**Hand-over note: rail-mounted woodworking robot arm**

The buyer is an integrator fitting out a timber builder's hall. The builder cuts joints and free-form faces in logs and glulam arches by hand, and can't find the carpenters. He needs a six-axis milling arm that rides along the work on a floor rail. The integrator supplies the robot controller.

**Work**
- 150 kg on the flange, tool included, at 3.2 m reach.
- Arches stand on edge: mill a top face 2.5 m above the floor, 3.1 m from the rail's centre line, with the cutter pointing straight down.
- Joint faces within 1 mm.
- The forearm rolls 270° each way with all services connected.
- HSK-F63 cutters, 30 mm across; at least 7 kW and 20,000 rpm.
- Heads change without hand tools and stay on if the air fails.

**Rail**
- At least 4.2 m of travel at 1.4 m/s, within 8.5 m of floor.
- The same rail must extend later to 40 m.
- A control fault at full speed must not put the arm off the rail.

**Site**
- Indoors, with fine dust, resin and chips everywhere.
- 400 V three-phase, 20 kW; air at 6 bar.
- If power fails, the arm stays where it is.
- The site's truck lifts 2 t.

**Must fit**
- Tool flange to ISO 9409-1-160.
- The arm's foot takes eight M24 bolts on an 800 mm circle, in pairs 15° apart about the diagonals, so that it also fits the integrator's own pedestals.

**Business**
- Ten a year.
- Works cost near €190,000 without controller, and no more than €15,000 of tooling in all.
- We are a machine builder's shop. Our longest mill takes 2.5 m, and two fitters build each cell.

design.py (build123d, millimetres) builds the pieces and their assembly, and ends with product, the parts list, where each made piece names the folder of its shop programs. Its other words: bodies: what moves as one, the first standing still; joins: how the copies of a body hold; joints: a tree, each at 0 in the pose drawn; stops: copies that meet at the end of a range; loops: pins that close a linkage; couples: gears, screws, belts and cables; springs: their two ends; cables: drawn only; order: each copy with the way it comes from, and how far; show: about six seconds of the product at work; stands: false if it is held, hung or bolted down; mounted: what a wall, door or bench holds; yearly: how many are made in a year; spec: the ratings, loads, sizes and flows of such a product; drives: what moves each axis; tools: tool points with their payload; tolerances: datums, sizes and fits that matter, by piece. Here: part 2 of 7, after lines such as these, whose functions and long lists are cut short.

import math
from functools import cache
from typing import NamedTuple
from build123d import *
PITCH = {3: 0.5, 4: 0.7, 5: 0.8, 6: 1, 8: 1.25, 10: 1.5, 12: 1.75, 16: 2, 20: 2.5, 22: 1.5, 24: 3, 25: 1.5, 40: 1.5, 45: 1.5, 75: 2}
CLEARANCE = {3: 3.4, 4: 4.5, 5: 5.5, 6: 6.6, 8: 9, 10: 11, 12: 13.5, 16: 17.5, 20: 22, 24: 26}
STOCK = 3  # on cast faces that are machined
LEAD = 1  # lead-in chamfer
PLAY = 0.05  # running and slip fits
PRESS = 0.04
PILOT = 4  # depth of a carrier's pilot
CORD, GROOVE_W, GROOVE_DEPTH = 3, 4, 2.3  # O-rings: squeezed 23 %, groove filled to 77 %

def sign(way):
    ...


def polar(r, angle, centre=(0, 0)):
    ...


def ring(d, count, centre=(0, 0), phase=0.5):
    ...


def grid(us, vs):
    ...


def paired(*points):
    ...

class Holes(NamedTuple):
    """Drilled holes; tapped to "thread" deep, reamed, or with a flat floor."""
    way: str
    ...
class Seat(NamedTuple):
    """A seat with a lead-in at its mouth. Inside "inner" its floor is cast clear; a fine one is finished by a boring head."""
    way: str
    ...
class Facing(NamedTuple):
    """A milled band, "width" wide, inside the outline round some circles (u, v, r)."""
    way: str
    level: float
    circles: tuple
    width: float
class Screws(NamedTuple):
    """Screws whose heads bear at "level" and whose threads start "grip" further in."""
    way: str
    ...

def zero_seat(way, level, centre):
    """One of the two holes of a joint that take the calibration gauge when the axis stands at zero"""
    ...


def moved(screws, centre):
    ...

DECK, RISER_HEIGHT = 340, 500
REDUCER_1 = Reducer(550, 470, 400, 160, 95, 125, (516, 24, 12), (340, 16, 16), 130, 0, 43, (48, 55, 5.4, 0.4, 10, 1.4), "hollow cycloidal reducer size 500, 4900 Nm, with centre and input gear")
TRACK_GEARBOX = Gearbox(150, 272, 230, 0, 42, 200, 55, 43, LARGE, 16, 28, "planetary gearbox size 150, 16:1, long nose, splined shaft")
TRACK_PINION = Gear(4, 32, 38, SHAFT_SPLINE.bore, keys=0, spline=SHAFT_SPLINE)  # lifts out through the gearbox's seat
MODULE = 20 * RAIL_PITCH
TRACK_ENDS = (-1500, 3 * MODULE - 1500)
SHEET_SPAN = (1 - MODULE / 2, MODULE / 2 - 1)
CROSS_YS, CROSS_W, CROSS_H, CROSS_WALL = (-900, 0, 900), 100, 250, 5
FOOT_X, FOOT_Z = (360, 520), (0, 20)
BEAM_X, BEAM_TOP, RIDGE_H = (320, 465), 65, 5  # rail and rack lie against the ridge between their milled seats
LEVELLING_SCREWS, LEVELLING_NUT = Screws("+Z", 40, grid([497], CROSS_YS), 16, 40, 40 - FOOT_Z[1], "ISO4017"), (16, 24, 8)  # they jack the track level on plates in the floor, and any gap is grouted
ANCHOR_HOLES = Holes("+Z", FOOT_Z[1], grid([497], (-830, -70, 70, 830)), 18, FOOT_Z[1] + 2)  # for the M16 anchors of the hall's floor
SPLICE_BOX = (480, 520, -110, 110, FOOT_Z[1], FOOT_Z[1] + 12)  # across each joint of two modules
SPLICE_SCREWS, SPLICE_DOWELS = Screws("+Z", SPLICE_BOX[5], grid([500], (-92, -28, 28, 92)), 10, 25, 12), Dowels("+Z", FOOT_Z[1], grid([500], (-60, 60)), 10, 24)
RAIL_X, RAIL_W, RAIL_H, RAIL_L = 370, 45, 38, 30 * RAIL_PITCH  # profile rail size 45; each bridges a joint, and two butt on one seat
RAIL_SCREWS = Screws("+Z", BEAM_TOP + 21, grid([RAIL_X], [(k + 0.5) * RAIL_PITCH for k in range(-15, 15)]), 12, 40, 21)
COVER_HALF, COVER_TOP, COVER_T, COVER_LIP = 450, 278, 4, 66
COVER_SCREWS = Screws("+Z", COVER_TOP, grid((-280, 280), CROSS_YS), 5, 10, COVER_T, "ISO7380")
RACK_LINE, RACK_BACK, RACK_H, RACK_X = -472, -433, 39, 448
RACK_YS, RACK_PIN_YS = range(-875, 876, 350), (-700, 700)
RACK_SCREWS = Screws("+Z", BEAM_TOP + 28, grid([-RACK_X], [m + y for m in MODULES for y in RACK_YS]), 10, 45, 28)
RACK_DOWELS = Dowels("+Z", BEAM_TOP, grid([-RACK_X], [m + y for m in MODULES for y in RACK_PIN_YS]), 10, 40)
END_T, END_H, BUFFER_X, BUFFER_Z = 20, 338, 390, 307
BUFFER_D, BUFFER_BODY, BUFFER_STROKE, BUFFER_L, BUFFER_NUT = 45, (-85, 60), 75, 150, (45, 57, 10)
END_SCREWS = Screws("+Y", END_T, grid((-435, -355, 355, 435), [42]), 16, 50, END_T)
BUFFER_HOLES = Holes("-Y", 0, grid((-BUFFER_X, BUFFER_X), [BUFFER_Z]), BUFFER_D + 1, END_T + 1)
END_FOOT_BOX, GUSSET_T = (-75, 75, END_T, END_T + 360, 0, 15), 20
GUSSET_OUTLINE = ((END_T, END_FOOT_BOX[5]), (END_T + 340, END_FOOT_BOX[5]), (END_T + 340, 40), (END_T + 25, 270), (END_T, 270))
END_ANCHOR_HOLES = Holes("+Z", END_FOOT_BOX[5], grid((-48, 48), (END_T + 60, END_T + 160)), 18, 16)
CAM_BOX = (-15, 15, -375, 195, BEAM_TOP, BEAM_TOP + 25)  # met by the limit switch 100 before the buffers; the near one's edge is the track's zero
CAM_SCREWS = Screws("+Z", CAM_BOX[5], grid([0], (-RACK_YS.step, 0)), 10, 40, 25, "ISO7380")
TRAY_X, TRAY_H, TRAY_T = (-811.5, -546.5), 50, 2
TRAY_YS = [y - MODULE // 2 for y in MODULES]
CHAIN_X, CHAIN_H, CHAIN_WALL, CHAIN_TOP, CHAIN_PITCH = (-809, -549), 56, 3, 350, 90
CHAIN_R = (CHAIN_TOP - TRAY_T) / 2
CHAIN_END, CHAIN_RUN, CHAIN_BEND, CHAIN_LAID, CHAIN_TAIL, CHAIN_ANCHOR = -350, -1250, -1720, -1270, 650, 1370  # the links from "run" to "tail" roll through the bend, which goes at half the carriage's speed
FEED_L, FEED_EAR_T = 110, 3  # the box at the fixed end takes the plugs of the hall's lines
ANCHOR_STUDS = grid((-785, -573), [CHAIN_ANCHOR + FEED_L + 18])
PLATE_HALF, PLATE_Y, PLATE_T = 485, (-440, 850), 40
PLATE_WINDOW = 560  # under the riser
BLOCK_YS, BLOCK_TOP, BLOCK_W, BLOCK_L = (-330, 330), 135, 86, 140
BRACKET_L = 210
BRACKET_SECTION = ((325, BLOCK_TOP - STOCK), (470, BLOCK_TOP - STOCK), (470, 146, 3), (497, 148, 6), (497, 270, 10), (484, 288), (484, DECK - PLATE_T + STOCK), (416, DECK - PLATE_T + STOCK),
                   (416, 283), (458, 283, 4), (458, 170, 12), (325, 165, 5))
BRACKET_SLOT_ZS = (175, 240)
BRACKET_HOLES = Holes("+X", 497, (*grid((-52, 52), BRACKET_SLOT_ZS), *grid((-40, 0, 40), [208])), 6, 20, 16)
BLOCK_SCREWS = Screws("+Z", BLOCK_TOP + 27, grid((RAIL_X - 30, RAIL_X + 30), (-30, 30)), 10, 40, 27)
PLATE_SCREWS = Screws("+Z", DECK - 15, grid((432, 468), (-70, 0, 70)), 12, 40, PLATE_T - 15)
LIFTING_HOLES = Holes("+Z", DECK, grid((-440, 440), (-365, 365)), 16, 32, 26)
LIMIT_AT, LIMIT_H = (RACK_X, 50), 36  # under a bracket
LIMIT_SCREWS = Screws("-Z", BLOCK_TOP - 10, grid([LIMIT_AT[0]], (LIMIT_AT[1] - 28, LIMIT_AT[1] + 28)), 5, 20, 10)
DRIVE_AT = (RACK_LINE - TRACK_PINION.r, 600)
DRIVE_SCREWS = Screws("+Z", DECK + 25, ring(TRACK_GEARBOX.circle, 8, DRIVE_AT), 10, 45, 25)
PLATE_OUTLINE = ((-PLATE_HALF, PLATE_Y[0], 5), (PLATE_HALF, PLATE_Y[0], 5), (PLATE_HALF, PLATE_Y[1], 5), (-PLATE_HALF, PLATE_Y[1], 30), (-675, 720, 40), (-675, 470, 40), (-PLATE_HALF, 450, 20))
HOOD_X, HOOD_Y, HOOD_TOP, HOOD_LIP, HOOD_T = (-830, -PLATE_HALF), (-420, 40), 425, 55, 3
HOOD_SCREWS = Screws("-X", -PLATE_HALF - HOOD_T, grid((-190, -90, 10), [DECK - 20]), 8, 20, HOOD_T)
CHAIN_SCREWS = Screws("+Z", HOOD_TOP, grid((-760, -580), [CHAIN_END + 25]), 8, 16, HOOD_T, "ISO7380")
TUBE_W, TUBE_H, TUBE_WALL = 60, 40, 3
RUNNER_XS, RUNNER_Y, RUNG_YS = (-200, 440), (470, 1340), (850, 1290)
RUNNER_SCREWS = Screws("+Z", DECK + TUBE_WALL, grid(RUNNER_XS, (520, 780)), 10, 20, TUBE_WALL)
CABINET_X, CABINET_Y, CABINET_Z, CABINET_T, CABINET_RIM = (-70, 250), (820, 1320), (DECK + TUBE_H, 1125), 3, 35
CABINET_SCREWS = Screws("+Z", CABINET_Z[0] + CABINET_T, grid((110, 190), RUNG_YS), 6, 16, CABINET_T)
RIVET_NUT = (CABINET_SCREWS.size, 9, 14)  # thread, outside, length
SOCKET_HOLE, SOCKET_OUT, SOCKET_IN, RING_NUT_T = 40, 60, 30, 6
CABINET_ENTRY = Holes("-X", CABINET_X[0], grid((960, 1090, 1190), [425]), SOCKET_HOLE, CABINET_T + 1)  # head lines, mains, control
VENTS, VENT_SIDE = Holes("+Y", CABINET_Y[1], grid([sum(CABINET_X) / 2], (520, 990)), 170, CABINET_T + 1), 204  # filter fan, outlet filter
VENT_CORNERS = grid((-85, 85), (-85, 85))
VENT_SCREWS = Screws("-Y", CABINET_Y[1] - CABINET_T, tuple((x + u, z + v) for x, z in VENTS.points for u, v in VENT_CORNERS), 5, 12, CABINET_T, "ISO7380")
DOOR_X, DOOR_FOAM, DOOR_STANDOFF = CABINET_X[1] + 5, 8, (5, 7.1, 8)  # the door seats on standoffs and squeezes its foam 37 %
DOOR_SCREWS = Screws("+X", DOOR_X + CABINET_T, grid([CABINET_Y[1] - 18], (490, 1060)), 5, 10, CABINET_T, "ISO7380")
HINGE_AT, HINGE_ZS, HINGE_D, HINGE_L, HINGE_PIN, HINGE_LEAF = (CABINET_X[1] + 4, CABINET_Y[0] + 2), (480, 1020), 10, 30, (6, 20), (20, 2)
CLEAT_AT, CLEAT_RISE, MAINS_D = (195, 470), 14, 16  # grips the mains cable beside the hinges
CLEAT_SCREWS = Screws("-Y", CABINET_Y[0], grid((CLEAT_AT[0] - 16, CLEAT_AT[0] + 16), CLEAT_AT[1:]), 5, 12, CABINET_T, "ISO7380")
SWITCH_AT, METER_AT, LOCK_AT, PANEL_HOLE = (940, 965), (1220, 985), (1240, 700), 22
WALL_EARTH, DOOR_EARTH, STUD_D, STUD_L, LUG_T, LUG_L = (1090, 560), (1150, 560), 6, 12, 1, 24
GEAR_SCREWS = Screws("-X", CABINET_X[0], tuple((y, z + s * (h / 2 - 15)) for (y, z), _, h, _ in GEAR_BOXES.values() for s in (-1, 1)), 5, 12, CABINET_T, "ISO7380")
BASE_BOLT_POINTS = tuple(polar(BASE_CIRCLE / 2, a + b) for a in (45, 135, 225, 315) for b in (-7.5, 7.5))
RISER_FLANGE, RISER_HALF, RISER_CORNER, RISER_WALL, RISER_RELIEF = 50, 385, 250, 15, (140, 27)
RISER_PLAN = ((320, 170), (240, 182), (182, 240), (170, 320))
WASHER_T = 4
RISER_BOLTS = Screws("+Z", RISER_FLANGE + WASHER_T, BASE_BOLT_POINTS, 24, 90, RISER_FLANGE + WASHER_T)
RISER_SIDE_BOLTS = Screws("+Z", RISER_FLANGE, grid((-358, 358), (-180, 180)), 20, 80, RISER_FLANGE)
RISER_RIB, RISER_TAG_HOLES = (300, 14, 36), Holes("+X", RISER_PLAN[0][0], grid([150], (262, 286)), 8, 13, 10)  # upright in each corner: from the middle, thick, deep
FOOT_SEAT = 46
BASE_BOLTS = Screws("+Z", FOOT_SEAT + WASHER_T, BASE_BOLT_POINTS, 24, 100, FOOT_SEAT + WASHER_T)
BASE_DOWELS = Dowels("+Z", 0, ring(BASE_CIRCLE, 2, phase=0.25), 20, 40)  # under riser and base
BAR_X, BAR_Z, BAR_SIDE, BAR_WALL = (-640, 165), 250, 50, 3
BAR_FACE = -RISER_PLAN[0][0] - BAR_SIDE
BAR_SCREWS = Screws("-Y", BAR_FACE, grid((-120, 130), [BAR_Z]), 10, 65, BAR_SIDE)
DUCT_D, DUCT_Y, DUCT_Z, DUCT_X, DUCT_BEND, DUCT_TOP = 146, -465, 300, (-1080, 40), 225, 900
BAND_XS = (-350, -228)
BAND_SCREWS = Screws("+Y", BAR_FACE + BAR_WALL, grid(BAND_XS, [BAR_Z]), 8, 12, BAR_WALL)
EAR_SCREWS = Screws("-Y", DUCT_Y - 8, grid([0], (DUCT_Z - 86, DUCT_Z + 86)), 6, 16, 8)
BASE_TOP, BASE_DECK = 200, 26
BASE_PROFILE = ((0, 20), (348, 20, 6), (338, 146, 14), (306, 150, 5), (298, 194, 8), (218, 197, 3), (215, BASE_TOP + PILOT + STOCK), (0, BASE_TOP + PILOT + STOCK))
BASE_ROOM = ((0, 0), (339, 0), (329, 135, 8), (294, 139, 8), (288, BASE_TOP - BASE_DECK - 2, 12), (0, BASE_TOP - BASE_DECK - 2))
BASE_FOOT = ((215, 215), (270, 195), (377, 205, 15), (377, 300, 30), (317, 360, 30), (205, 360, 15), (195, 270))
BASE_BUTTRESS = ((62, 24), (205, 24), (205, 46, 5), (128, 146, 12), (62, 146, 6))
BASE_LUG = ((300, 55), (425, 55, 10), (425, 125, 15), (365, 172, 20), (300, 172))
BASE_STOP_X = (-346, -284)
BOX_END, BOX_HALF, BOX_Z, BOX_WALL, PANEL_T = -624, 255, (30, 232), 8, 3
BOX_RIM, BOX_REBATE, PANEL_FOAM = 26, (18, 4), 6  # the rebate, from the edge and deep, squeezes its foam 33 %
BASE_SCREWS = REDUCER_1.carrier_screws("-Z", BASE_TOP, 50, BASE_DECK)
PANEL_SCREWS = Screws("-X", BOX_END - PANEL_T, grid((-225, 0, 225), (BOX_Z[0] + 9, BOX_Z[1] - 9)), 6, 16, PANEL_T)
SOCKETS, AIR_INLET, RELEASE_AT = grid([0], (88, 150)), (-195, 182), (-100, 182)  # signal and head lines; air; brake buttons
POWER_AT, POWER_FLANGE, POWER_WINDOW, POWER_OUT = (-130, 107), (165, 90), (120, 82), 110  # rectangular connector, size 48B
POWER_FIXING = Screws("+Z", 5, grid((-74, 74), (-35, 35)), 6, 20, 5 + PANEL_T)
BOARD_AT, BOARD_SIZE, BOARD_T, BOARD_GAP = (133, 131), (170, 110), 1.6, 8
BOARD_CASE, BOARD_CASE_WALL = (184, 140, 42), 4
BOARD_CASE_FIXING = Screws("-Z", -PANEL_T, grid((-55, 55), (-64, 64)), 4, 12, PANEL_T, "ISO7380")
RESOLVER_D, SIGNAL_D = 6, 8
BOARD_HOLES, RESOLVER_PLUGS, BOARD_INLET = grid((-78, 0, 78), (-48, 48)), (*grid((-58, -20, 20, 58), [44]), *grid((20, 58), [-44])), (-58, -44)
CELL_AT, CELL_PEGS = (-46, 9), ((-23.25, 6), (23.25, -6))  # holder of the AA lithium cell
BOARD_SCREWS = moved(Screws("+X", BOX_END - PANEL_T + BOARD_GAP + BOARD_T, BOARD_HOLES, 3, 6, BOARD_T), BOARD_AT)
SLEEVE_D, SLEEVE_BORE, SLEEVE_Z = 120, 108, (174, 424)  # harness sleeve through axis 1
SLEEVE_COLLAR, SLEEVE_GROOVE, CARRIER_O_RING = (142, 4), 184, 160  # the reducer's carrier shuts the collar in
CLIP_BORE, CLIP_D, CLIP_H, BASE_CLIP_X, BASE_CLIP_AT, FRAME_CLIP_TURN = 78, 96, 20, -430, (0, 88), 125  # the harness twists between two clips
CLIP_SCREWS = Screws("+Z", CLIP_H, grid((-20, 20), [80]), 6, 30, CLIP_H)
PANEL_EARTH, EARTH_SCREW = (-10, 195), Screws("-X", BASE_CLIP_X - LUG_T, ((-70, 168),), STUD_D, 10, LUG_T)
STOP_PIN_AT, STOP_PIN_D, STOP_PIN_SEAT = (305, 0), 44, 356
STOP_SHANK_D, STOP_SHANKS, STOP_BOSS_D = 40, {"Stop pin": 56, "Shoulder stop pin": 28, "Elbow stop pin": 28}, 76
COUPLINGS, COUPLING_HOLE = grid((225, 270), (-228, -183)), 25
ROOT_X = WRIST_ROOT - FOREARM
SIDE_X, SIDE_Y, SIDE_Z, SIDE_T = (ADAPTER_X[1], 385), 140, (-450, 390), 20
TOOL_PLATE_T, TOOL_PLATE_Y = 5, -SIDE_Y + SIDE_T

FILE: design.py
SCANNER_PLATE_SCREWS = Screws("-Y", -SIDE_Y, grid([340], (210, 270)), 6, 35, SIDE_T + TOOL_PLATE_T, "ISO7380")
SCANNER_AT, JUNCTION_AT = (280, 402), (250, 258)
SCANNER_SCREWS = Screws("+Y", TOOL_PLATE_Y + TOOL_PLATE_T, tuple((x, z + s) for x, z in (SCANNER_AT, JUNCTION_AT) for s in (-35, 35)), 5, 12, TOOL_PLATE_T)

# ---------------------------------------------------------------- hose pack
CONDUIT_D, CLAMP_R, CLAMP_W, CLAMP_RISE = 84, 70, 42, 62
PROTECTOR_D, PROTECTOR_W = 104, 44
SLIDE_BORE, SLIDE_NECK, SLIDE_D, SLIDE_X = 88, 94, 120, (29, 55)  # the conduit slides through the wrist's clamp, and axes 5 and 6 draw on the loop behind it
CLAMP_SCREWS = Screws("+Z", 17, paired((0, 57)), 8, 30, 17)
SHORT_CLAMP_SCREWS = CLAMP_SCREWS._replace(length=25)  # into plates
DRESS_CLAMP_AT, DRESS_CLAMP_TURN = (-180, 705), -12
HARNESS_CLAMP_AT, HARNESS_CLAMP_TURN, HARNESS_RISE = (72, 528), 50, 32
HARNESS_CLAMP_SCREWS = Screws("+Z", 10, paired((0, 31)), 6, 20, 10)
POST_FACE = -268
LEAD_D, HOSE_D, HOSE_LANE = {1: 14, 2: 14, 3: 14, 4: 11, 5: 10, 6: 9}, 16, 17.5
# The eight lines through axis 4 are robot torsion cable and hose, rated for 360 degrees a metre each way. They are greased, and laid untwisted with the axis at zero, the middle of its range.
# Each twists over its whole length between two grips, 1.9 m or more, and lies loose on the way, with no tie or clip: the hoses from their couplings on the hose plate, through the loop
# behind the elbow and the tube, to the cable star; the wrist's leads from the frame's harness clamp, up the arm and through the same loop and tube, to the wrist's grommet
STAR_X, STAR_HOLES = (-18, 0), ring(2 * HOSE_LANE, 4, phase=-1)  # in the forearm's conduit clamp, behind the conduit's end
GROMMET_D, GROMMET_X, GROMMET_LIP, GROMMET_SQUEEZE = 46, (ROOT_X + 6, ROOT_X + 26), (54, 3), 2  # in the web of the wrist's root
LEAD_LANE, LEADS_AT = 11, (4, 0)  # the ring of the grommet's holes
TUBE_LANES = (11.5, 18.5)  # in the liner the hoses lie in the middle, and the leads in the valleys between them
WRIST_LEADS = {(6, True): 45, (5, False): 135, (5, True): 225, (6, False): 315}  # motor, resolver's lead or not: its angle round axis 4


# ================================================================ sketches and features
UNIT = {"X": Vector(1, 0, 0), "Y": Vector(0, 1, 0), "Z": Vector(0, 0, 1)}
ADD, CUT, KEEP = Mode.ADD, Mode.SUBTRACT, Mode.INTERSECT


def spot(axis, level, u=0, v=0):
    return Vector({"X": (level, u, v), "Y": (u, level, v), "Z": (u, v, level)}[axis])


def at(way, level, centre=(0, 0), turn=0):
    """A place on a face: z where the face looks, x turned from u toward v."""
    return Plane(spot(way[1], level, *centre), spot(way[1], 0, *polar(1, turn)), UNIT[way[1]] * sign(way)).location


def across(axis, level):
    return at("-Y" if axis == "Y" else "+" + axis, level)


def corners(points):
    """Each corner (u, v, radius) of a polygon as the start, middle and end of its arc, or as one point."""
    out = []
    for before, here, after in zip((points[-1], *points[:-1]), points, (*points[1:], points[0])):
        p = Vector(*here[:2])
        if len(here) < 3 or not here[2]:
            out.append((p,))
            continue
        a, b = (Vector(*before[:2]) - p).normalized(), (Vector(*after[:2]) - p).normalized()
        half = math.acos(a.dot(b)) / 2
        run = here[2] / math.tan(half)
        out.append((p + a * run, p + (a + b).normalized() * (here[2] / math.sin(half) - here[2]), p + b * run))
    return out


def wraps(circles):
    """The arcs of a band drawn anticlockwise round circles (u, v, r); a negative r is a hollow."""
    normals = [math.degrees(math.atan2(b[1] - a[1], b[0] - a[0]) - math.acos((a[2] - b[2]) / math.dist(a[:2], b[:2]))) for a, b in zip(circles, (*circles[1:], circles[0]))]
    out = []
    for (u, v, r), start, end in zip(circles, (normals[-1], *normals[:-1]), normals):
        sweep = (end - start) % 360 - 360 * (r < 0)
        out.append(tuple(Vector(*polar(r, start + sweep * share, (u, v))) for share in (0, 0.5, 1)))
    return out


def closed(arcs):
    edges = []
    for arc, following in zip(arcs, (*arcs[1:], arcs[0])):
        edges += [Edge.make_three_point_arc(*arc)] if len(arc) == 3 else []
        edges += [Edge.make_line(arc[-1], following[0])] if (arc[-1] - following[0]).length > 1e-6 else []
    return Face(Wire(edges))


def outline(points):
    return closed(corners(points))


def disc(d, centre=(0, 0)):
    return Face(Wire.make_circle(d / 2, Plane((*centre, 0))))


def band(circles, inset=0):
    return disc(2 * (circles[0][2] - inset), circles[0][:2]) if len(circles) == 1 else closed(wraps([(u, v, r - inset) for u, v, r in circles]))


def box_corners(u0, u1, v0, v1, r=0):
    return (u0, v0, r), (u1, v0, r), (u1, v1, r), (u0, v1, r)


def oblong(u0, u1, v0, v1, r=0):
    return outline(box_corners(u0, u1, v0, v1, r))


def centred(wide, high, r=0, centre=(0, 0), turn=0):
    return Pos(*centre) * Rot(0, 0, turn) * oblong(-wide / 2, wide / 2, -high / 2, high / 2, r)


def fourfold(points, r=0):
    return outline([(u * c - v * s, u * s + v * c, r) for c, s in ((1, 0), (0, 1), (-1, 0), (0, -1)) for u, v in points])


def folded(path, t):
    """The section of a sheet whose outside runs clockwise along path, with square bends of inside radius 1.5 t."""
    points = [Vector(*p) for p in path]
    normals = [Vector((b - a).Y, -(b - a).X).normalized() * t for a, b in zip(points, points[1:])]
    shifts = [normals[0], *(a + b for a, b in zip(normals, normals[1:])), normals[-1]]
    bends = [0, *[1] * (len(path) - 2), 0]
    return outline([(p.X, p.Y, 2.5 * t * b) for p, b in zip(points, bends)] + [((p + s).X, (p + s).Y, 1.5 * t * b) for p, s, b in zip(points, shifts, bends)][::-1])


def prism(axis, sketch, start, end, mode=ADD, taper=0):
    sketches = sketch if isinstance(sketch, list) else [sketch]
    extrude([across(axis, start) * s for s in sketches], amount=abs(end - start), dir=UNIT[axis] * (1 if end > start else -1), taper=taper, mode=mode)


def turned(axis, profile, centre=(0, 0), mode=ADD, seam=0):
    """Revolves a profile of (radius, level, corner radius)."""
    revolve(at("+" + axis, 0, centre, seam) * (Plane.XZ * outline(profile)), Axis(spot(axis, 0, *centre), UNIT[axis]), mode=mode)


def lofted(axis, sections, mode=ADD, ruled=False):
    loft([across(axis, level) * sketch for level, sketch in sections], ruled=ruled, mode=mode)


def rows(table, r, inset=0):
    return [(level, oblong(u0 + inset, u1 - inset, v0 + inset, v1 - inset, r - inset)) for level, u0, u1, v0, v1 in table]


def rim(part, axis, end):
    """The edges round the first (0) or last (-1) face along an axis."""
    return part.faces().filter_by(Axis((0, 0, 0), UNIT[axis])).sort_by(Axis((0, 0, 0), UNIT[axis]))[end].outer_wire().edges()


def sleeve(bore, outside, start, end, lead=0):
    """The profile of a ring, with its four edges chamfered."""
    a, b = bore / 2, outside / 2
    if not lead:
        return (a, start), (b, start), (b, end), (a, end)
    return (a + lead, start), (b - lead, start), (b, start + lead), (b, end - lead), (b - lead, end), (a + lead, end), (a, end - lead), (a, start + lead)


def face_groove(bore):
    """For an O-ring of this bore, in a face at z = 0 that looks up."""
    turned("Z", sleeve(bore + CORD - GROOVE_W, bore + CORD + GROOVE_W, -GROOVE_DEPTH, 0), mode=CUT)


def pilot_groove(d, z, centre=(0, 0)):
    """For an O-ring round a pilot."""
    turned("Z", sleeve(d - 2 * GROOVE_DEPTH, d + 1, z - GROOVE_W / 2, z + GROOVE_W / 2), centre, CUT)


def core_out(cuts):
    """Casts each seat with its machining stock left in."""
    for cut in cuts:
        if isinstance(cut, Seat):
            axis, out = cut.way[1], sign(cut.way)
            prism(axis, disc(cut.d - 2 * STOCK, cut.centre), cut.mouth + out * (STOCK + 1), cut.mouth - out * (cut.depth - STOCK), CUT)


def machine(cuts):
    """Faces, bores, drills and taps the part that is being built."""
    for cut in cuts:
        axis, out = cut.way[1], sign(cut.way)
        if isinstance(cut, Facing):
            prism(axis, band(cut.circles), cut.level, cut.level + out * (STOCK + 1), CUT)
        elif isinstance(cut, Seat):
            r, top, floor = cut.d / 2, cut.mouth, cut.mouth - out * cut.depth
            turned(axis, ((0, floor), (r, floor), (r, top - out * LEAD), (r + LEAD + 0.2, top + out * 0.2), (0, top + out * 0.2)), cut.centre, CUT)
        else:
            r, core = cut.d / 2, (cut.d - PITCH[cut.d]) / 2 if cut.thread else 0
            side = ((r, -cut.thread), (core, -cut.thread), (core, -cut.depth)) if cut.thread else ((r, -cut.depth),)
            hole = Solid.revolve(Plane.XZ * outline(((0, 0), (r, 0), *side, (0, -cut.depth))), 360, Axis.Z)
            with Locations(*[at(cut.way, cut.level, p) for p in cut.points]):
                add(hole, mode=CUT)


def machined(blank, cuts):
    with BuildPart() as piece:
        add(blank)
        machine(cuts)
    return piece.part


def clamp_holes(way, level, centre, turn, screws=CLAMP_SCREWS):
    points = tuple(polar(v, turn + 90, polar(u, turn, centre)) for u, v in screws.points)
    return screws.tapped(points)._replace(way=way, level=level)


def make_gasket(axis, middle, t, outside, inside, holes=()):
    """A frame cut from sheet, at its free thickness."""
    with BuildPart() as gasket:
        prism(axis, closed(outside), middle - t / 2, middle + t / 2)
        prism(axis, [closed(inside), *(disc(CLEARANCE[8], p) for p in holes)], middle - t, middle + t, CUT)
    return gasket.part


def frame_line(us, vs, inset, r):
    return corners(box_corners(us[0] + inset, us[1] - inset, vs[0] + inset, vs[1] - inset, r))


# ================================================================ track
BEAM_SEATS = ((BEAM_X[0], RAIL_X + RAIL_W / 2), (BEAM_X[1], -RACK_BACK))  # from the edge to the ridge
BEAM_CUTS = [RAIL_SCREWS.tapped(tuple(p for p in RAIL_SCREWS.points if abs(p[1]) < MODULE / 2)), RACK_SCREWS.tapped(grid([RACK_X], RACK_YS)), RACK_DOWELS.below(grid([RACK_X], RACK_PIN_YS)),
             *(END_SCREWS.tapped(END_SCREWS.points[2:])._replace(way=way, level=sign(way) * MODULE / 2) for way in ("+Y", "-Y"))]
SPLICE_ENDS = [tuple((x, y - math.copysign(MODULE / 2, y)) for x, y in pattern.points) for pattern in (SPLICE_SCREWS, SPLICE_DOWELS)]
FOOT_CUTS = [ANCHOR_HOLES, LEVELLING_SCREWS.tapped(through=FOOT_Z[1]), SPLICE_SCREWS.tapped(SPLICE_ENDS[0], through=FOOT_Z[1]), SPLICE_DOWELS.below(SPLICE_ENDS[1], FOOT_Z[1] + 5)]
SPLICE_CUTS = [*SPLICE_SCREWS.clear(), SPLICE_DOWELS.above(depth=18)]
CROSS_CUTS = [COVER_SCREWS.tapped(COVER_SCREWS.points[1::3])]
COVER_PATH = ((-COVER_HALF, COVER_TOP - COVER_LIP), (-COVER_HALF, COVER_TOP), (COVER_HALF, COVER_TOP), (COVER_HALF, COVER_TOP - COVER_LIP))
TRAY_PATH = ((TRAY_X[1], TRAY_H), (TRAY_X[1], 0), (TRAY_X[0], 0), (TRAY_X[0], TRAY_H))
TRAY_CUTS = [Holes("-Z", 0, tuple((x, y - TRAY_YS[1]) for x, y in ANCHOR_STUDS), STUD_D, TRAY_T + 1, reamed=True)]
END_HALF = ((470, 0), (470, 290, 10), (435, END_H, 25), (345, END_H, 25), (305, COVER_TOP, 15))
END_OUTLINE = (*END_HALF, *((-x, *rest) for x, *rest in END_HALF[::-1]))
END_CUTS = [*END_SCREWS.clear(), BUFFER_HOLES]


def make_foot_strip():
    with BuildPart() as strip:
        prism("Y", oblong(*FOOT_X, *FOOT_Z), -MODULE / 2, MODULE / 2)
        machine(FOOT_CUTS)
    return strip.part


def make_rail_beam():
    with BuildPart() as beam:
        prism("Y", oblong(*BEAM_X, FOOT_Z[1], BEAM_TOP + RIDGE_H), -MODULE / 2, MODULE / 2)
        prism("Y", [oblong(*sorted(seat), BEAM_TOP, BEAM_TOP + RIDGE_H) for seat in BEAM_SEATS], -MODULE / 2, MODULE / 2, CUT)
        machine(BEAM_CUTS)
    return beam.part


def box_tube(axis, wide, high, wall, centre, start, end, cuts):
    with BuildPart() as tube:
        prism(axis, centred(wide, high, 2 * wall, centre), start, end)
        prism(axis, centred(wide - 2 * wall, high - 2 * wall, wall, centre), start, end, CUT)
        machine(cuts)
    return tube.part


CROSS_BEAM = ("X", CROSS_W, CROSS_H, CROSS_WALL, (0, COVER_TOP - COVER_T - CROSS_H / 2), -BEAM_X[0], BEAM_X[0], CROSS_CUTS)


def make_cross_beam():
    return box_tube(*CROSS_BEAM)


def make_track_cover():
    with BuildPart() as cover:
        prism("Y", folded(COVER_PATH, COVER_T), *SHEET_SPAN)
        machine(COVER_SCREWS.clear())
    return cover.part


def make_chain_tray():
    with BuildPart() as tray:
        prism("Y", folded(TRAY_PATH, TRAY_T), *SHEET_SPAN)
        machine(TRAY_CUTS)
    return tray.part


def make_end_plate():
    with BuildPart() as plate:
        prism("Y", outline(END_OUTLINE), 0, END_T)
        machine(END_CUTS)
    return plate.part


def make_end_gusset():
    with BuildPart() as gusset:
        prism("X", outline(GUSSET_OUTLINE), -GUSSET_T / 2, GUSSET_T / 2)
    return gusset.part


def make_end_foot():
    return make_block(END_FOOT_BOX, [END_ANCHOR_HOLES])


def make_splice_plate():
    return make_block(SPLICE_BOX, SPLICE_CUTS)


def make_limit_bar():
    return make_block(CAM_BOX, CAM_SCREWS.clear())


def make_track_buffer():
    """A threaded body, and the rod and its button standing out."""
    (rear, front), button = BUFFER_BODY, BUFFER_BODY[1] + BUFFER_STROKE
    return make_round(((0, rear), (BUFFER_D / 2, rear, 2), (BUFFER_D / 2, front, 2), (10, front), (10, button), (18, button), (18, BUFFER_L, 3), (0, BUFFER_L)))


def rail_section(play=0):
    half = [(RAIL_W / 2, 0), (RAIL_W / 2, 12), (17, 17), (17, 23), (RAIL_W / 2, 28), (RAIL_W / 2, 34), (18, RAIL_H + play)]
    return outline([(RAIL_X + u + play, BEAM_TOP + v) for u, v in half] + [(RAIL_X - u - play, BEAM_TOP + v) for u, v in half[::-1]])


def make_rail():
    with BuildPart() as rail:
        prism("Y", rail_section(), -RAIL_L / 2, RAIL_L / 2)
        machine(RAIL_SCREWS.clear(17))
    return rail.part


def make_runner_block():
    with BuildPart() as block:
        prism("Y", oblong(RAIL_X - BLOCK_W / 2, RAIL_X + BLOCK_W / 2, BEAM_TOP + 10, BLOCK_TOP, 2), -BLOCK_L / 2, BLOCK_L / 2)
        prism("Y", rail_section(PLAY), -BLOCK_L, BLOCK_L, CUT)
        machine([BLOCK_SCREWS.tapped()])
    return block.part


def make_rack():
    m, flank = TRACK_PINION.module, math.tan(math.radians(20))
    pitch, start, end = math.pi * m, TRACK_ENDS[0] + 150, TRACK_ENDS[1] - 150
    gaps = [DRIVE_AT[1] + k * pitch for k in range(math.ceil((start - DRIVE_AT[1]) / pitch) + 1, int((end - DRIVE_AT[1]) / pitch))]
    tip, root = pitch / 4 + m * flank, pitch / 4 - 1.25 * m * flank
    teeth = [p for y in gaps for p in ((RACK_LINE - m, y - tip), (RACK_LINE + 1.25 * m, y - root), (RACK_LINE + 1.25 * m, y + root), (RACK_LINE - m, y + tip))]
    with BuildPart() as rack:
        prism("Z", outline([(RACK_BACK, start), (RACK_LINE - m, start), *teeth, (RACK_LINE - m, end), (RACK_BACK, end)]), BEAM_TOP, BEAM_TOP + RACK_H)
        machine([*RACK_SCREWS.clear(11), RACK_DOWELS.above(depth=RACK_H)])
    return rack.part


def chain_run(start, end, top):
    """Hollows a straight run of the chain, and marks its links."""
    prism("Y", closed(frame_line(CHAIN_X, (top - CHAIN_H, top), CHAIN_WALL, 1)), start, end, CUT)
    prism("X", [centred(10, CHAIN_WALL, 0, (y, top)) for y in range(start + CHAIN_PITCH, end - CHAIN_PITCH, CHAIN_PITCH)], *CHAIN_X, CUT)


def make_cable_chain():
    """The links that always go with the carriage, and their end bracket."""
    with BuildPart() as chain:
        prism("X", outline(((CHAIN_END + 50, CHAIN_TOP - CHAIN_H), (CHAIN_END + 50, HOOD_TOP - HOOD_T), (CHAIN_END, HOOD_TOP - HOOD_T), (CHAIN_END, CHAIN_TOP),
                            (CHAIN_RUN, CHAIN_TOP), (CHAIN_RUN, CHAIN_TOP - CHAIN_H))), *CHAIN_X)
        chain_run(CHAIN_RUN, CHAIN_END + 50, CHAIN_TOP)
        machine([CHAIN_SCREWS.tapped()])
    return chain.part


def make_chain_bend():
    """The links in the bend and the first in the tray."""
    centre = (CHAIN_BEND, CHAIN_TOP - CHAIN_R)
    with BuildPart() as bend:
        turned("X", sleeve(2 * (CHAIN_R - CHAIN_H), 2 * CHAIN_R, *CHAIN_X, CHAIN_WALL), centre)
        turned("X", sleeve(2 * (CHAIN_R - CHAIN_H + CHAIN_WALL), 2 * (CHAIN_R - CHAIN_WALL), CHAIN_X[0] + CHAIN_WALL, CHAIN_X[1] - CHAIN_WALL), centre, CUT)
        prism("X", oblong(CHAIN_BEND, CHAIN_RUN, 0, HOOD_TOP), *CHAIN_X, CUT)
        prism("X", [centred(CHAIN_WALL, 14, 0, polar(CHAIN_R, a, centre), a) for a in range(120, 270, 30)], *CHAIN_X, CUT)
        prism("Y", oblong(*CHAIN_X, TRAY_T, TRAY_T + CHAIN_H, CHAIN_WALL + 1), CHAIN_BEND, CHAIN_LAID)
        chain_run(CHAIN_BEND, CHAIN_LAID, TRAY_T + CHAIN_H)
    return bend.part


def make_chain_anchor():
    """The links that always lie in the tray, and the feed box at the fixed end."""
    top, end = TRAY_T + CHAIN_H, CHAIN_ANCHOR + FEED_L
    with BuildPart() as anchor:
        prism("Y", oblong(*CHAIN_X, TRAY_T, top, CHAIN_WALL + 1), CHAIN_TAIL, end)
        prism("X", oblong(end, end + 34, TRAY_T, TRAY_T + FEED_EAR_T), CHAIN_X[0] + 10, CHAIN_X[1] - 10)
        prism("Y", [disc(36, (sum(CHAIN_X) / 2 + x, top - 25)) for x in (-66, -22, 22, 66)], end, end + 30)
        chain_run(CHAIN_TAIL, CHAIN_ANCHOR, top)
        machine([Holes("-Z", TRAY_T, ANCHOR_STUDS, CLEARANCE[STUD_D], FEED_EAR_T)])
    return anchor.part


# ================================================================ carriage
ALL_PLATE_SCREWS = PLATE_SCREWS._replace(points=tuple((s * x, y + at_y) for s in (1, -1) for at_y in BLOCK_YS for x, y in PLATE_SCREWS.points))
BRACKET_CUTS = [Facing("-Z", BLOCK_TOP, ((398, -BRACKET_L / 2, 80), (398, BRACKET_L / 2, 80)), 80),
                Facing("+Z", DECK - PLATE_T, ((450, -BRACKET_L / 2, 40), (450, BRACKET_L / 2, 40)), 40), PLATE_SCREWS.tapped(through=18), *BLOCK_SCREWS.clear(8), LIMIT_SCREWS.tapped(), BRACKET_HOLES]
PLATE_CLAMPING = Holes("+Z", DECK, ((-300, 700), (300, 700), (0, -410)), 11, PLATE_T + 1)
PLATE_CUTS = [PLATE_CLAMPING, Seat("+Z", DECK, DRIVE_AT, TRACK_GEARBOX.body, PLATE_T + 0.5, TRACK_GEARBOX.body - 2 * STOCK), *ALL_PLATE_SCREWS.clear(15), DRIVE_SCREWS.tapped(),
              RISER_BOLTS.tapped(through=PLATE_T + 1)._replace(level=DECK), BASE_DOWELS.below()._replace(level=DECK), HOOD_SCREWS.tapped(), RUNNER_SCREWS.tapped(),
              RISER_SIDE_BOLTS.tapped(through=PLATE_T + 1)._replace(level=DECK), LIFTING_HOLES]
HOOD_PATH = ((HOOD_X[0], HOOD_TOP - HOOD_LIP), (HOOD_X[0], HOOD_TOP), (HOOD_X[1], HOOD_TOP), (HOOD_X[1], DECK - PLATE_T + 2))
HOOD_CUTS = [*HOOD_SCREWS.clear(), *CHAIN_SCREWS.clear()]
RUNNER = ("Y", TUBE_W, TUBE_H, TUBE_WALL, (0, DECK + TUBE_H / 2), *RUNNER_Y, RUNNER_SCREWS._replace(points=tuple((0, y) for _, y in RUNNER_SCREWS.points[:2])).in_tube(TUBE_H, TUBE_WALL))

RUNG = ("X", TUBE_W, TUBE_H, TUBE_WALL, (0, DECK + TUBE_H / 2), RUNNER_XS[0] + TUBE_W / 2, RUNNER_XS[1] - TUBE_W / 2, [Holes("+Z", CABINET_Z[0], tuple((x, 0) for x, _ in CABINET_SCREWS.points[::2]), RIVET_NUT[1], TUBE_WALL + 4)])
CABINET_PATH = ((CABINET_X[1], CABINET_Y[0] + CABINET_RIM), (CABINET_X[1], CABINET_Y[0]), (CABINET_X[0], CABINET_Y[0]), (CABINET_X[0], CABINET_Y[1]), (CABINET_X[1], CABINET_Y[1]), (CABINET_X[1], CABINET_Y[1] - CABINET_RIM))
CABINET_PLAN = box_corners(*CABINET_X, *CABINET_Y, 2.5 * CABINET_T)
CABINET_CUTS = [Holes("+X", CABINET_X[1], DOOR_SCREWS.points, DOOR_STANDOFF[1], CABINET_T + 1, reamed=True), Holes("-X", CABINET_X[0], (WALL_EARTH,), STUD_D, CABINET_T + 1, reamed=True),
                *GEAR_SCREWS.clear(), *CLEAT_SCREWS.clear(), CABINET_ENTRY, VENTS, *VENT_SCREWS.clear()]
SILL_OUTLINE = box_corners(CABINET_Y[0] + CABINET_RIM, CABINET_Y[1] - CABINET_RIM, 0, CABINET_RIM - CABINET_T)
DOOR_GASKET = ("X", (CABINET_X[1] + DOOR_X) / 2, DOOR_FOAM, frame_line(CABINET_Y, CABINET_Z, CABINET_RIM - 11, 12), frame_line(CABINET_Y, CABINET_Z, CABINET_RIM - 1, 2))
VENT_HOLES = Holes("-Z", 0, VENT_CORNERS, VENT_SCREWS.size, 14, 11)
DOOR_OUTLINE = box_corners(CABINET_Y[0] + 8, CABINET_Y[1] - 8, CABINET_Z[0] + 8, CABINET_Z[1] - 4, 6)
DOOR_CUTS = [*DOOR_SCREWS.clear(), Holes("+X", DOOR_SCREWS.level, (SWITCH_AT, METER_AT, LOCK_AT), PANEL_HOLE, CABINET_T + 1), Holes("+X", DOOR_SCREWS.level, (DOOR_EARTH,), STUD_D, CABINET_T + 1, reamed=True)]


def cast_block_bracket():
    with BuildPart() as bracket:
        prism("Y", outline(BRACKET_SECTION), -BRACKET_L / 2, BRACKET_L / 2)
        prism("X", [centred(120, 14, 6, (0, z)) for z in BRACKET_SLOT_ZS], 492, 500, CUT)
    return bracket.part


def make_block_bracket():
    return machined(cast_block_bracket(), BRACKET_CUTS)


def make_limit_sensor():
    with BuildPart() as sensor:
        prism("Z", centred(36, 72, 4, LIMIT_AT), LIMIT_SCREWS.level, BLOCK_TOP)
        prism("Z", centred(36, 40, 4, LIMIT_AT), BLOCK_TOP - LIMIT_H, LIMIT_SCREWS.level)
        machine(LIMIT_SCREWS.clear())
    return sensor.part


def make_carriage_plate():
    with BuildPart() as plate:
        prism("Z", outline(PLATE_OUTLINE), DECK - PLATE_T, DECK)
        prism("Z", disc(PLATE_WINDOW), DECK - PLATE_T, DECK, CUT)
        machine(PLATE_CUTS)
    return plate.part


def make_chain_hood():
    lip = HOOD_Y[0] - 4 * HOOD_T
    with BuildPart() as hood:
        prism("Y", folded(HOOD_PATH, HOOD_T), *HOOD_Y)
        prism("X", folded(((lip, HOOD_TOP - HOOD_LIP), (lip, HOOD_TOP), (HOOD_Y[0], HOOD_TOP)), HOOD_T), HOOD_X[0] + 4 * HOOD_T, HOOD_X[1] - 4 * HOOD_T)
        machine(HOOD_CUTS)
    return hood.part


def make_cabinet_runner():
    return box_tube(*RUNNER)


def make_cabinet_rung():
    return box_tube(*RUNG)


def make_tube_cap():
    with BuildPart() as cap:
        prism("Z", centred(TUBE_W, TUBE_H - 1, 2 * TUBE_WALL), 0, 5)
        prism("Z", centred(TUBE_W - 2 * TUBE_WALL, TUBE_H - 2 * TUBE_WALL, TUBE_WALL), -14, 0)
    return cap.part


def make_vent(fan):
    """A louvred filter frame on the cabinet's wall; the fan of the inlet reaches through it."""
    with BuildPart() as vent:
        prism("Z", centred(VENT_SIDE, VENT_SIDE, 8), 0, 22)
        chamfer(rim(vent, "Z", -1), 3)
        prism("Z", centred(156, 156, 6), 0, 16, CUT)
        prism("Z", [centred(156, 9, 0, (0, y)) for y in range(-72, 73, 12)], 16, 22, CUT)
        if fan:
            turned("Z", sleeve(VENTS.d - 14, VENTS.d - 4, -50, 0))
            prism("Z", disc(60), -50, -8)
            for turn in (0, 90):
                prism("Z", centred(VENTS.d - 10, 8, turn=turn), -50, -44)
        machine([VENT_HOLES])
    return vent.part


def make_cabinet_shell():
    with BuildPart() as shell:
        prism("Z", folded(CABINET_PATH, CABINET_T), CABINET_Z[0] + CABINET_T, CABINET_Z[1] - CABINET_T)
        machine(CABINET_CUTS)
    return shell.part


def make_cabinet_floor():
    with BuildPart() as floor:
        prism("Z", outline(CABINET_PLAN), CABINET_Z[0], CABINET_Z[0] + CABINET_T)
        machine(CABINET_SCREWS.clear())
    return floor.part


def make_cabinet_roof():
    with BuildPart() as roof:
        prism("Z", outline(CABINET_PLAN), CABINET_Z[1] - CABINET_T, CABINET_Z[1])
    return roof.part


def make_cabinet_sill():
    with BuildPart() as sill:
        prism("X", outline(SILL_OUTLINE), CABINET_X[1] - CABINET_T, CABINET_X[1])
    return sill.part


def make_door_gasket():
    return make_gasket(*DOOR_GASKET)


def make_earth_lug():
    with BuildPart() as lug:
        prism("Z", disc(12), 0, LUG_T)
        prism("Z", oblong(0, LUG_L, -3.5, 3.5), 0, LUG_T)
        prism("X", disc(7, (0, 3.7)), LUG_L - 10, LUG_L)
        prism("Z", disc(STUD_D + 0.4), 0, LUG_T, CUT)
    return lug.part


def make_cabinet_door():
    with BuildPart() as door:
        prism("X", outline(DOOR_OUTLINE), DOOR_X, DOOR_SCREWS.level)
        machine(DOOR_CUTS)
    return door.part


def make_hinge_pin():
    """The lower half of a lift-off hinge, with its leaf on the cabinet's rim."""
    (_, y), (long, t) = HINGE_AT, HINGE_LEAF
    with BuildPart() as half:
        prism("Z", disc(HINGE_D, HINGE_AT), -HINGE_L, 0)
        prism("Z", oblong(CABINET_X[1], CABINET_X[1] + t, y, y + long), -HINGE_L, 0)
        prism("Z", disc(HINGE_PIN[0] - PLAY, HINGE_AT), 0, HINGE_PIN[1])
    return half.part


def make_hinge_eye():
    """The upper half, with its leaf on the back of the door."""
    (_, y), (long, t) = HINGE_AT, HINGE_LEAF
    with BuildPart() as half:
        prism("Z", disc(HINGE_D, HINGE_AT), 0, HINGE_L)
        prism("Z", oblong(DOOR_X - t, DOOR_X, y, y + long), 0, HINGE_L)
        prism("Z", disc(HINGE_PIN[0], HINGE_AT), 0, HINGE_PIN[1] + 2, CUT)
    return half.part


def make_cable_cleat():
    (x, z), wall = CLEAT_AT, CABINET_Y[0] + CABINET_T
    with BuildPart() as cleat:
        prism("Y", centred(44, 22, 3, CLEAT_AT), wall, wall + 2 * CLEAT_RISE)
        prism("Z", disc(MAINS_D, (x, wall + CLEAT_RISE)), z - 11, z + 11, CUT)
        machine([CLEAT_SCREWS.tapped()])
    return cleat.part


def back_holes(high):
    """Two tapped holes in the back of a bought box."""
    return Holes("-Z", 0, paired((0, high / 2 - 15)), 5, 14, 11)


def make_unit_box(wide, high, deep):
    """A bought unit in a box with a lid, standing on its back."""
    with BuildPart() as unit:
        prism("Z", centred(wide, high, 6), 0, deep - 8)
        prism("Z", centred(wide - 4, high - 4, 5), deep - 8, deep)
        chamfer(rim(unit, "Z", -1), 2)
        machine([back_holes(high), Holes("+Z", deep, grid((11 - wide / 2, wide / 2 - 11), (11 - high / 2, high / 2 - 11)), 7, 4)])
    return unit.part


def make_switch_body():
    with BuildPart() as body:
        prism("Z", centred(80, 80, 8), 0, 10)
        prism("Z", disc(PANEL_HOLE), -50, 0)
    return body.part


def make_switch_handle():
    with BuildPart() as handle:
        prism("Z", disc(60), 10, 22)
        prism("Z", centred(18, 66, 8), 22, 42)
    return handle.part


def make_hour_meter():
    with BuildPart() as meter:
        prism("Z", centred(90, 42, 4), 0, 5)
        prism("Z", disc(PANEL_HOLE), -40, 0)
    return meter.part


def make_door_lock():
    with BuildPart() as lock:
        prism("Z", centred(44, 90, 20), 0, 9)
        prism("Z", disc(PANEL_HOLE), -16, 14)
        prism("Z", disc(12), -16, 14, CUT)
    return lock.part


def make_lock_cam():
    """The lock's barrel, with a cranked tongue behind the cabinet's rim."""
    behind = CABINET_X[1] - CABINET_T - DOOR_SCREWS.level - 0.5
    with BuildPart() as cam:
        prism("Z", disc(12 - PLAY), -17, 14)
        prism("Y", outline(((-10, -19), (28, -19), (36, behind - 3), (58, behind - 3), (58, behind), (35, behind), (27, -16 - PLAY), (-10, -16 - PLAY))), -9, 9)
        prism("Z", centred(2, 8), 6, 14, CUT)
    return cam.part


# ================================================================ riser and duct
RISER_PADS = [((sx * 185, sy * 345, 118), (sx * 345, sy * 185, 118)) for sx in (-1, 1) for sy in (-1, 1)]
RISER_CLAMPING = [Holes(way, level, ((-355, 0), (355, 0)), 11, RISER_FLANGE + 2) for way, level in (("-Z", 0), ("+Z", RISER_HEIGHT))]
RISER_CUTS = [*RISER_CLAMPING, *(Facing(way, level, pad, 118) for way, level in (("-Z", 0), ("+Z", RISER_HEIGHT)) for pad in RISER_PADS),
              BASE_BOLTS.tapped(through=RISER_FLANGE + 1)._replace(level=RISER_HEIGHT), *RISER_BOLTS._replace(level=RISER_FLANGE).clear(), BAR_SCREWS.tapped(through=RISER_WALL + 1),
              BASE_DOWELS.above(), BASE_DOWELS.below()._replace(level=RISER_HEIGHT), *RISER_SIDE_BOLTS._replace(way="-Z", level=0).clear(), RISER_TAG_HOLES]
DUCT_BAR = ("X", BAR_SIDE, BAR_SIDE, BAR_WALL, (BAR_FACE + BAR_SIDE / 2, BAR_Z), *BAR_X, [*BAR_SCREWS.in_tube(BAR_SIDE, BAR_WALL), *BAND_SCREWS.in_tube(BAR_SIDE, BAR_WALL)])
BAND_HOLE = BAND_SCREWS.tapped(((0, BAR_Z),))


def cast_riser():
    flange, (half, relief) = fourfold(((RISER_HALF, RISER_CORNER), (RISER_CORNER, RISER_HALF)), 20), RISER_RELIEF
    with BuildPart() as riser:
        prism("Z", fourfold(RISER_PLAN, 14), RISER_FLANGE, RISER_HEIGHT - RISER_FLANGE)
        prism("Z", flange, -STOCK, RISER_FLANGE)
        prism("Z", flange, RISER_HEIGHT - RISER_FLANGE, RISER_HEIGHT + STOCK)
        fillet([e for f in riser.faces().filter_by(Axis.Z) for w in f.inner_wires() for e in w.edges()], 8)
        prism("Z", [centred(RISER_RIB[2], RISER_RIB[1], 5, polar(RISER_RIB[0], a), a) for a in range(45, 360, 90)], RISER_FLANGE, RISER_HEIGHT - RISER_FLANGE)
        between_pads = fourfold(((RISER_HALF + 20, half), (235, half), (half, 235), (half, RISER_HALF + 20)), 8)
        prism("Z", between_pads, -STOCK, relief, CUT)
        prism("Z", between_pads, RISER_HEIGHT - relief, RISER_HEIGHT + STOCK, CUT)
        prism("Z", fourfold([(u - RISER_WALL, v - RISER_WALL) for u, v in RISER_PLAN], 10), -STOCK, RISER_HEIGHT + STOCK, CUT)
    return riser.part


def make_riser():
    return machined(cast_riser(), RISER_CUTS)


def make_duct_bar():
    return box_tube(*DUCT_BAR)


def make_duct():
    (outer, inner), r = DUCT_X, DUCT_BEND
    with BuildPart() as duct:
        with BuildLine(Plane.XZ.offset(-DUCT_Y)) as path:
            Line((outer, DUCT_TOP), (outer, DUCT_Z + r))
            RadiusArc((outer, DUCT_Z + r), (outer + r, DUCT_Z), -r)
            Line((outer + r, DUCT_Z), (inner - r, DUCT_Z))
            RadiusArc((inner - r, DUCT_Z), (inner, DUCT_Z + r), -r)
        with BuildSketch(Plane((outer, DUCT_Y, DUCT_TOP))):
            Circle(DUCT_D / 2)
            Circle(DUCT_D / 2 - 2, mode=CUT)
        sweep(path=path.wire())
        for x in (outer + r + 15, -620, BAND_XS[0] + 17, BAND_XS[1] - 17):
            turned("X", sleeve(DUCT_D - 2, DUCT_D + 7, x - 5, x + 5), (DUCT_Y, DUCT_Z))
        turned("Z", sleeve(DUCT_D - 2, DUCT_D + 14, DUCT_Z + r - 2, DUCT_Z + r + 4), (inner, DUCT_Y))
    return duct.part


def make_duct_band(side):
    """The half of a pipe clip toward the bar (1) or away from it (-1)."""
    with BuildPart() as clip:
        prism("X", [disc(DUCT_D + 8, (DUCT_Y, DUCT_Z)), centred(2 * EAR_SCREWS.grip, DUCT_D + 42, 0, (DUCT_Y, DUCT_Z))], -12, 12)
        prism("Y", disc(20, (0, BAR_Z)), DUCT_Y, BAR_FACE)
        prism("X", disc(DUCT_D, (DUCT_Y, DUCT_Z)), -12, 12, CUT)
        machine([BAND_HOLE, EAR_SCREWS.tapped()] if side > 0 else EAR_SCREWS.clear())
        prism("Y", centred(30, 2 * DUCT_D, 0, (0, DUCT_Z)), DUCT_Y, DUCT_Y + side * DUCT_D, KEEP)
    return clip.part


# ================================================================ base
BASE_SOLES = [tuple((*p, 36) for p in BASE_BOLT_POINTS[k:k + 2]) for k in range(0, 8, 2)]
BASE_CLIP_HOLES = clamp_holes("-X", BASE_CLIP_X, BASE_CLIP_AT, 0, CLIP_SCREWS)
BASE_CLAMPING = Holes("+Z", FOOT_SEAT + 4, grid((-320, 320), (-320, 320)), 9, 36)
BASE_CUTS = [BASE_CLAMPING, *(Facing("-Z", 0, tuple((u, v, r + 4) for u, v, r in sole), 40) for sole in BASE_SOLES),
             Facing("+Z", BASE_TOP + PILOT, ((0, 0, 220),), 26), Seat("+Z", BASE_TOP + PILOT, (0, 0), REDUCER_1.carrier, PILOT, SLEEVE_D - 8),
             Seat("+Z", BASE_TOP, (0, 0), SLEEVE_COLLAR[0] + 1, SLEEVE_COLLAR[1], SLEEVE_D - 8), Seat("+Z", BASE_TOP - SLEEVE_COLLAR[1], (0, 0), SLEEVE_D, 30, SLEEVE_D - 6), BASE_CLIP_HOLES, EARTH_SCREW.tapped(),
             *BASE_SCREWS.clear(3), *BASE_BOLTS._replace(level=BASE_BOLTS.level - WASHER_T).clear(4, 48), PANEL_SCREWS.tapped(), Holes("+X", 306, ((0, 150),), 44, 40),
             BASE_DOWELS.above(tuple((-y, x) for x, y in BASE_DOWELS.points)), zero_seat("+X", 294, (0, 181))]
PANEL_OUTLINE = box_corners(-BOX_HALF, BOX_HALF, *BOX_Z, 14)
PANEL_CUTS = [*PANEL_SCREWS.clear(), Holes("-X", BOX_END - PANEL_T, SOCKETS, SOCKET_HOLE, PANEL_T + 1), Holes("-X", BOX_END - PANEL_T, (AIR_INLET, RELEASE_AT), COUPLING_HOLE, PANEL_T + 1),
              Holes("-X", BOX_END - PANEL_T, BOARD_SCREWS.points, 4.2, PANEL_T + 1, reamed=True), Holes("-X", BOX_END - PANEL_T, (PANEL_EARTH,), STUD_D, PANEL_T + 1, reamed=True),
              *(Holes("-X", BOX_END - PANEL_T, moved(screws, centre).points, CLEARANCE[screws.size], PANEL_T + 1) for screws, centre in ((POWER_FIXING, POWER_AT), (BOARD_CASE_FIXING, BOARD_AT)))]
PANEL_WINDOW = box_corners(*(middle + side * size / 2 for middle, size in zip(POWER_AT, POWER_WINDOW) for side in (-1, 1)), 4)
BOX_Y = (-BOX_HALF, BOX_HALF)
PANEL_GASKET = ("X", BOX_END + BOX_REBATE[1] / 2, PANEL_FOAM, frame_line(BOX_Y, BOX_Z, BOX_REBATE[0] + 1, 17), frame_line(BOX_Y, BOX_Z, BOX_RIM, 10))
SLEEVE_R, COLLAR_Z = SLEEVE_D / 2 + PRESS, (BASE_TOP - SLEEVE_COLLAR[1], BASE_TOP - 0.2)
SLEEVE_PROFILE = ((SLEEVE_BORE / 2 + 1.5, SLEEVE_Z[0]), (SLEEVE_R - 1.5, SLEEVE_Z[0]), (SLEEVE_R, SLEEVE_Z[0] + 1.5), (SLEEVE_R, COLLAR_Z[0]), *((SLEEVE_COLLAR[0] / 2, z) for z in COLLAR_Z),
                  (SLEEVE_D / 2, COLLAR_Z[1]), (SLEEVE_D / 2, SLEEVE_Z[1] - 1.5), (SLEEVE_D / 2 - 1.5, SLEEVE_Z[1]), (SLEEVE_BORE / 2 + 1.5, SLEEVE_Z[1]), (SLEEVE_BORE / 2, SLEEVE_Z[1] - 1.5), (SLEEVE_BORE / 2, SLEEVE_Z[0] + 1.5))


def cast_base():
    with BuildPart() as room:
        turned("Z", BASE_ROOM)
        prism("Z", oblong(272, 400, -72, 72, 10), 24, BASE_TOP, CUT)
        prism("X", oblong(BOX_WALL - BOX_HALF, BOX_HALF - BOX_WALL, BOX_Z[0] + BOX_WALL, BOX_Z[1] - BOX_WALL, 8), BOX_END + 22, -420)
        prism("X", closed(frame_line(BOX_Y, BOX_Z, BOX_RIM, 10)), BOX_END - 1, BOX_END + 23)
        prism("X", closed(frame_line(BOX_Y, BOX_Z, BOX_REBATE[0], 18)), BOX_END - 1, BOX_END + BOX_REBATE[1])
        prism("X", band([(*p, 12) for p in (EARTH_SCREW.points[0], BASE_CLIP_HOLES.points[1])]), BASE_CLIP_X, -419, CUT)
        prism("X", oblong(-170, 170, BOX_Z[0] + BOX_WALL, 130, 8), -421, -250)
    with BuildPart() as base:
        turned("Z", BASE_PROFILE)
        with BuildPart(mode=Mode.PRIVATE) as rib:
            prism("Y", outline(((285, 135), (336, 135), (324, 190, 8), (285, 192))), -13, 13)
        add([Rot(0, 0, a) * rib.part for a in range(15, 360, 15) if a % 90])
        prism("Z", [outline([(sx * p[0], sy * p[1], *p[2:]) for p in BASE_FOOT]) for sx in (-1, 1) for sy in (-1, 1)], 18, FOOT_SEAT + STOCK)
        prism("Z", [band(sole) for sole in BASE_SOLES], -STOCK, 18)
        for side in (-1, 1):
            prism("X", outline([(side * p[0], *p[1:]) for p in BASE_BUTTRESS]), 240, 366)
            prism("X", outline([(side * p[0], *p[1:]) for p in BASE_LUG]), -20, 20)
        prism("X", oblong(-62, 62, 24, 44), 300, 366)
        prism("Y", outline(((294, 210), (294, 110, 30), (350, 44), (380, 44), (380, 210))), -61, 61, CUT)
        prism("X", outline(PANEL_OUTLINE), BOX_END, -410)
        prism("X", oblong(-180, 180, BOX_Z[0], 140, 14), -411, -270)
        prism("X", outline(((-45, 138), (45, 138), (22, 204, 20), (22, 290, 6), (-22, 290, 6), (-22, 204, 20))), *BASE_STOP_X)  # fixed stop of axis 1
        add(room.part, mode=CUT)
        core_out(BASE_CUTS)
    return base.part


def make_base():
    return machined(cast_base(), BASE_CUTS)


def make_connector_plate():
    with BuildPart() as plate:
        prism("X", outline(PANEL_OUTLINE), BOX_END - PANEL_T, BOX_END)
        prism("X", outline(PANEL_WINDOW), BOX_END - PANEL_T, BOX_END, CUT)
        machine(PANEL_CUTS)
    return plate.part


def make_panel_gasket():
    return make_gasket(*PANEL_GASKET)


def make_power_connector():
    """The bulkhead housing on z = 0, its inserts, and the plug's hood."""
    wide, high = POWER_WINDOW
    with BuildPart() as connector:
        prism("Z", centred(*POWER_FLANGE, 6), 0, POWER_FIXING.level)
        prism("Z", centred(wide + 12, high + 6, 8), POWER_FIXING.level, POWER_OUT)
        chamfer(rim(connector, "Z", -1), 6)
        prism("Z", centred(wide - 1, high - 1, 4), -SOCKET_IN, 0)
        machine(POWER_FIXING.clear())
    return connector.part


def make_board_case():
    """It shuts the board in against the connector plate; each lead passes a split grommet."""
    wide, high, deep = BOARD_CASE
    with BuildPart() as case:
        prism("Z", centred(wide, high, 10), 0, deep)
        prism("Z", centred(BOARD_SIZE[0] + 6, BOARD_SIZE[1] + 6, 3), 0, deep - BOARD_CASE_WALL, CUT)
        machine([BOARD_CASE_FIXING.tapped(), Holes("+Z", deep, RESOLVER_PLUGS, RESOLVER_D, BOARD_CASE_WALL), Holes("+Z", deep, (BOARD_INLET,), SIGNAL_D, BOARD_CASE_WALL)])
    return case.part


def make_brake_release():
    """Six push buttons, sunk in a guard, on a threaded neck."""
    with BuildPart() as unit:
        prism("Z", centred(124, 36, 6), 0, 20)
        prism("Z", centred(116, 28, 3), 12, 20, CUT)
        prism("Z", [disc(13, (x, 0)) for x in range(-45, 46, 18)], 12, 17)
        prism("Z", disc(COUPLING_HOLE), -SOCKET_IN, 0)
    return unit.part


def make_harness_clip(d):
    with BuildPart() as clip:
        prism("Z", band(((0, 0, d / 2), *((*p, 10) for p in CLIP_SCREWS.points[::-1]))), 0, CLIP_H)
        prism("Z", disc(CLIP_BORE), 0, CLIP_H, CUT)
        machine(CLIP_SCREWS.clear())
    return clip.part


def make_bulkhead(hole, out, inside):
    """A keyed socket with its plug, or a hose coupling; its collar lies on z = 0."""
    r = hole / 2
    with BuildPart() as socket:
        turned("Z", ((0, -inside), (r - 1, -inside), (r, 1 - inside), (r, 0), (r + 6, 0), (r + 6, 6), (r + 1, 6), (r + 1, 14), (r + 4, 14), (r + 4, out - 14), (r - 2, out), (0, out)))
    return socket.part


def make_nut(thread, flats, high=RING_NUT_T):
    with BuildPart() as nut:
        with BuildSketch():
            RegularPolygon(flats / 2, 6, major_radius=False)
            Circle(thread / 2, mode=CUT)
        extrude(amount=high)
    return nut.part


def make_measurement_board():
    with BuildPart() as board:
        prism("Z", centred(*BOARD_SIZE), 0, BOARD_T)
        machine([Holes("+Z", BOARD_T, BOARD_HOLES, 3.2, 2), moved(Holes("+Z", BOARD_T, CELL_PEGS, 2.6, 2), CELL_AT)])
    return board.part


def make_round(profile, cuts=()):
    """A turned piece or a bought ring about z."""
    with BuildPart() as piece:
        turned("Z", profile)
        machine(cuts)
    return piece.part


def thread_relief(axis, d, tip, start, shoulder):
    turned(axis, sleeve(d - 1.5 * PITCH[d], d + 0.1, start, shoulder), mode=CUT, seam=90)


def make_threaded(profile, threads, cuts=()):
    """A turned piece with threaded ends: diameter, tip, start of the relief, shoulder."""
    with BuildPart() as piece:
        turned("Z", profile, seam=90)
        for thread in threads:
            thread_relief("Z", *thread)
        machine(cuts)
    return piece.part


def make_harness_sleeve():
    with BuildPart() as tube:
        turned("Z", SLEEVE_PROFILE)
        pilot_groove(SLEEVE_D, SLEEVE_GROOVE)
    return tube.part


# ================================================================ turning frame
SLEEVE_SEAL = (SLEEVE_D, 140, 10)
FRAME_STOP_SEATS = [Facing("-Z", STOP_PIN_SEAT, ((*STOP_PIN_AT, STOP_PIN_D / 2 + 2),), 24), Seat("-Z", STOP_PIN_SEAT, STOP_PIN_AT, STOP_SHANK_D, STOP_SHANKS["Stop pin"] + 1, fine=True)]
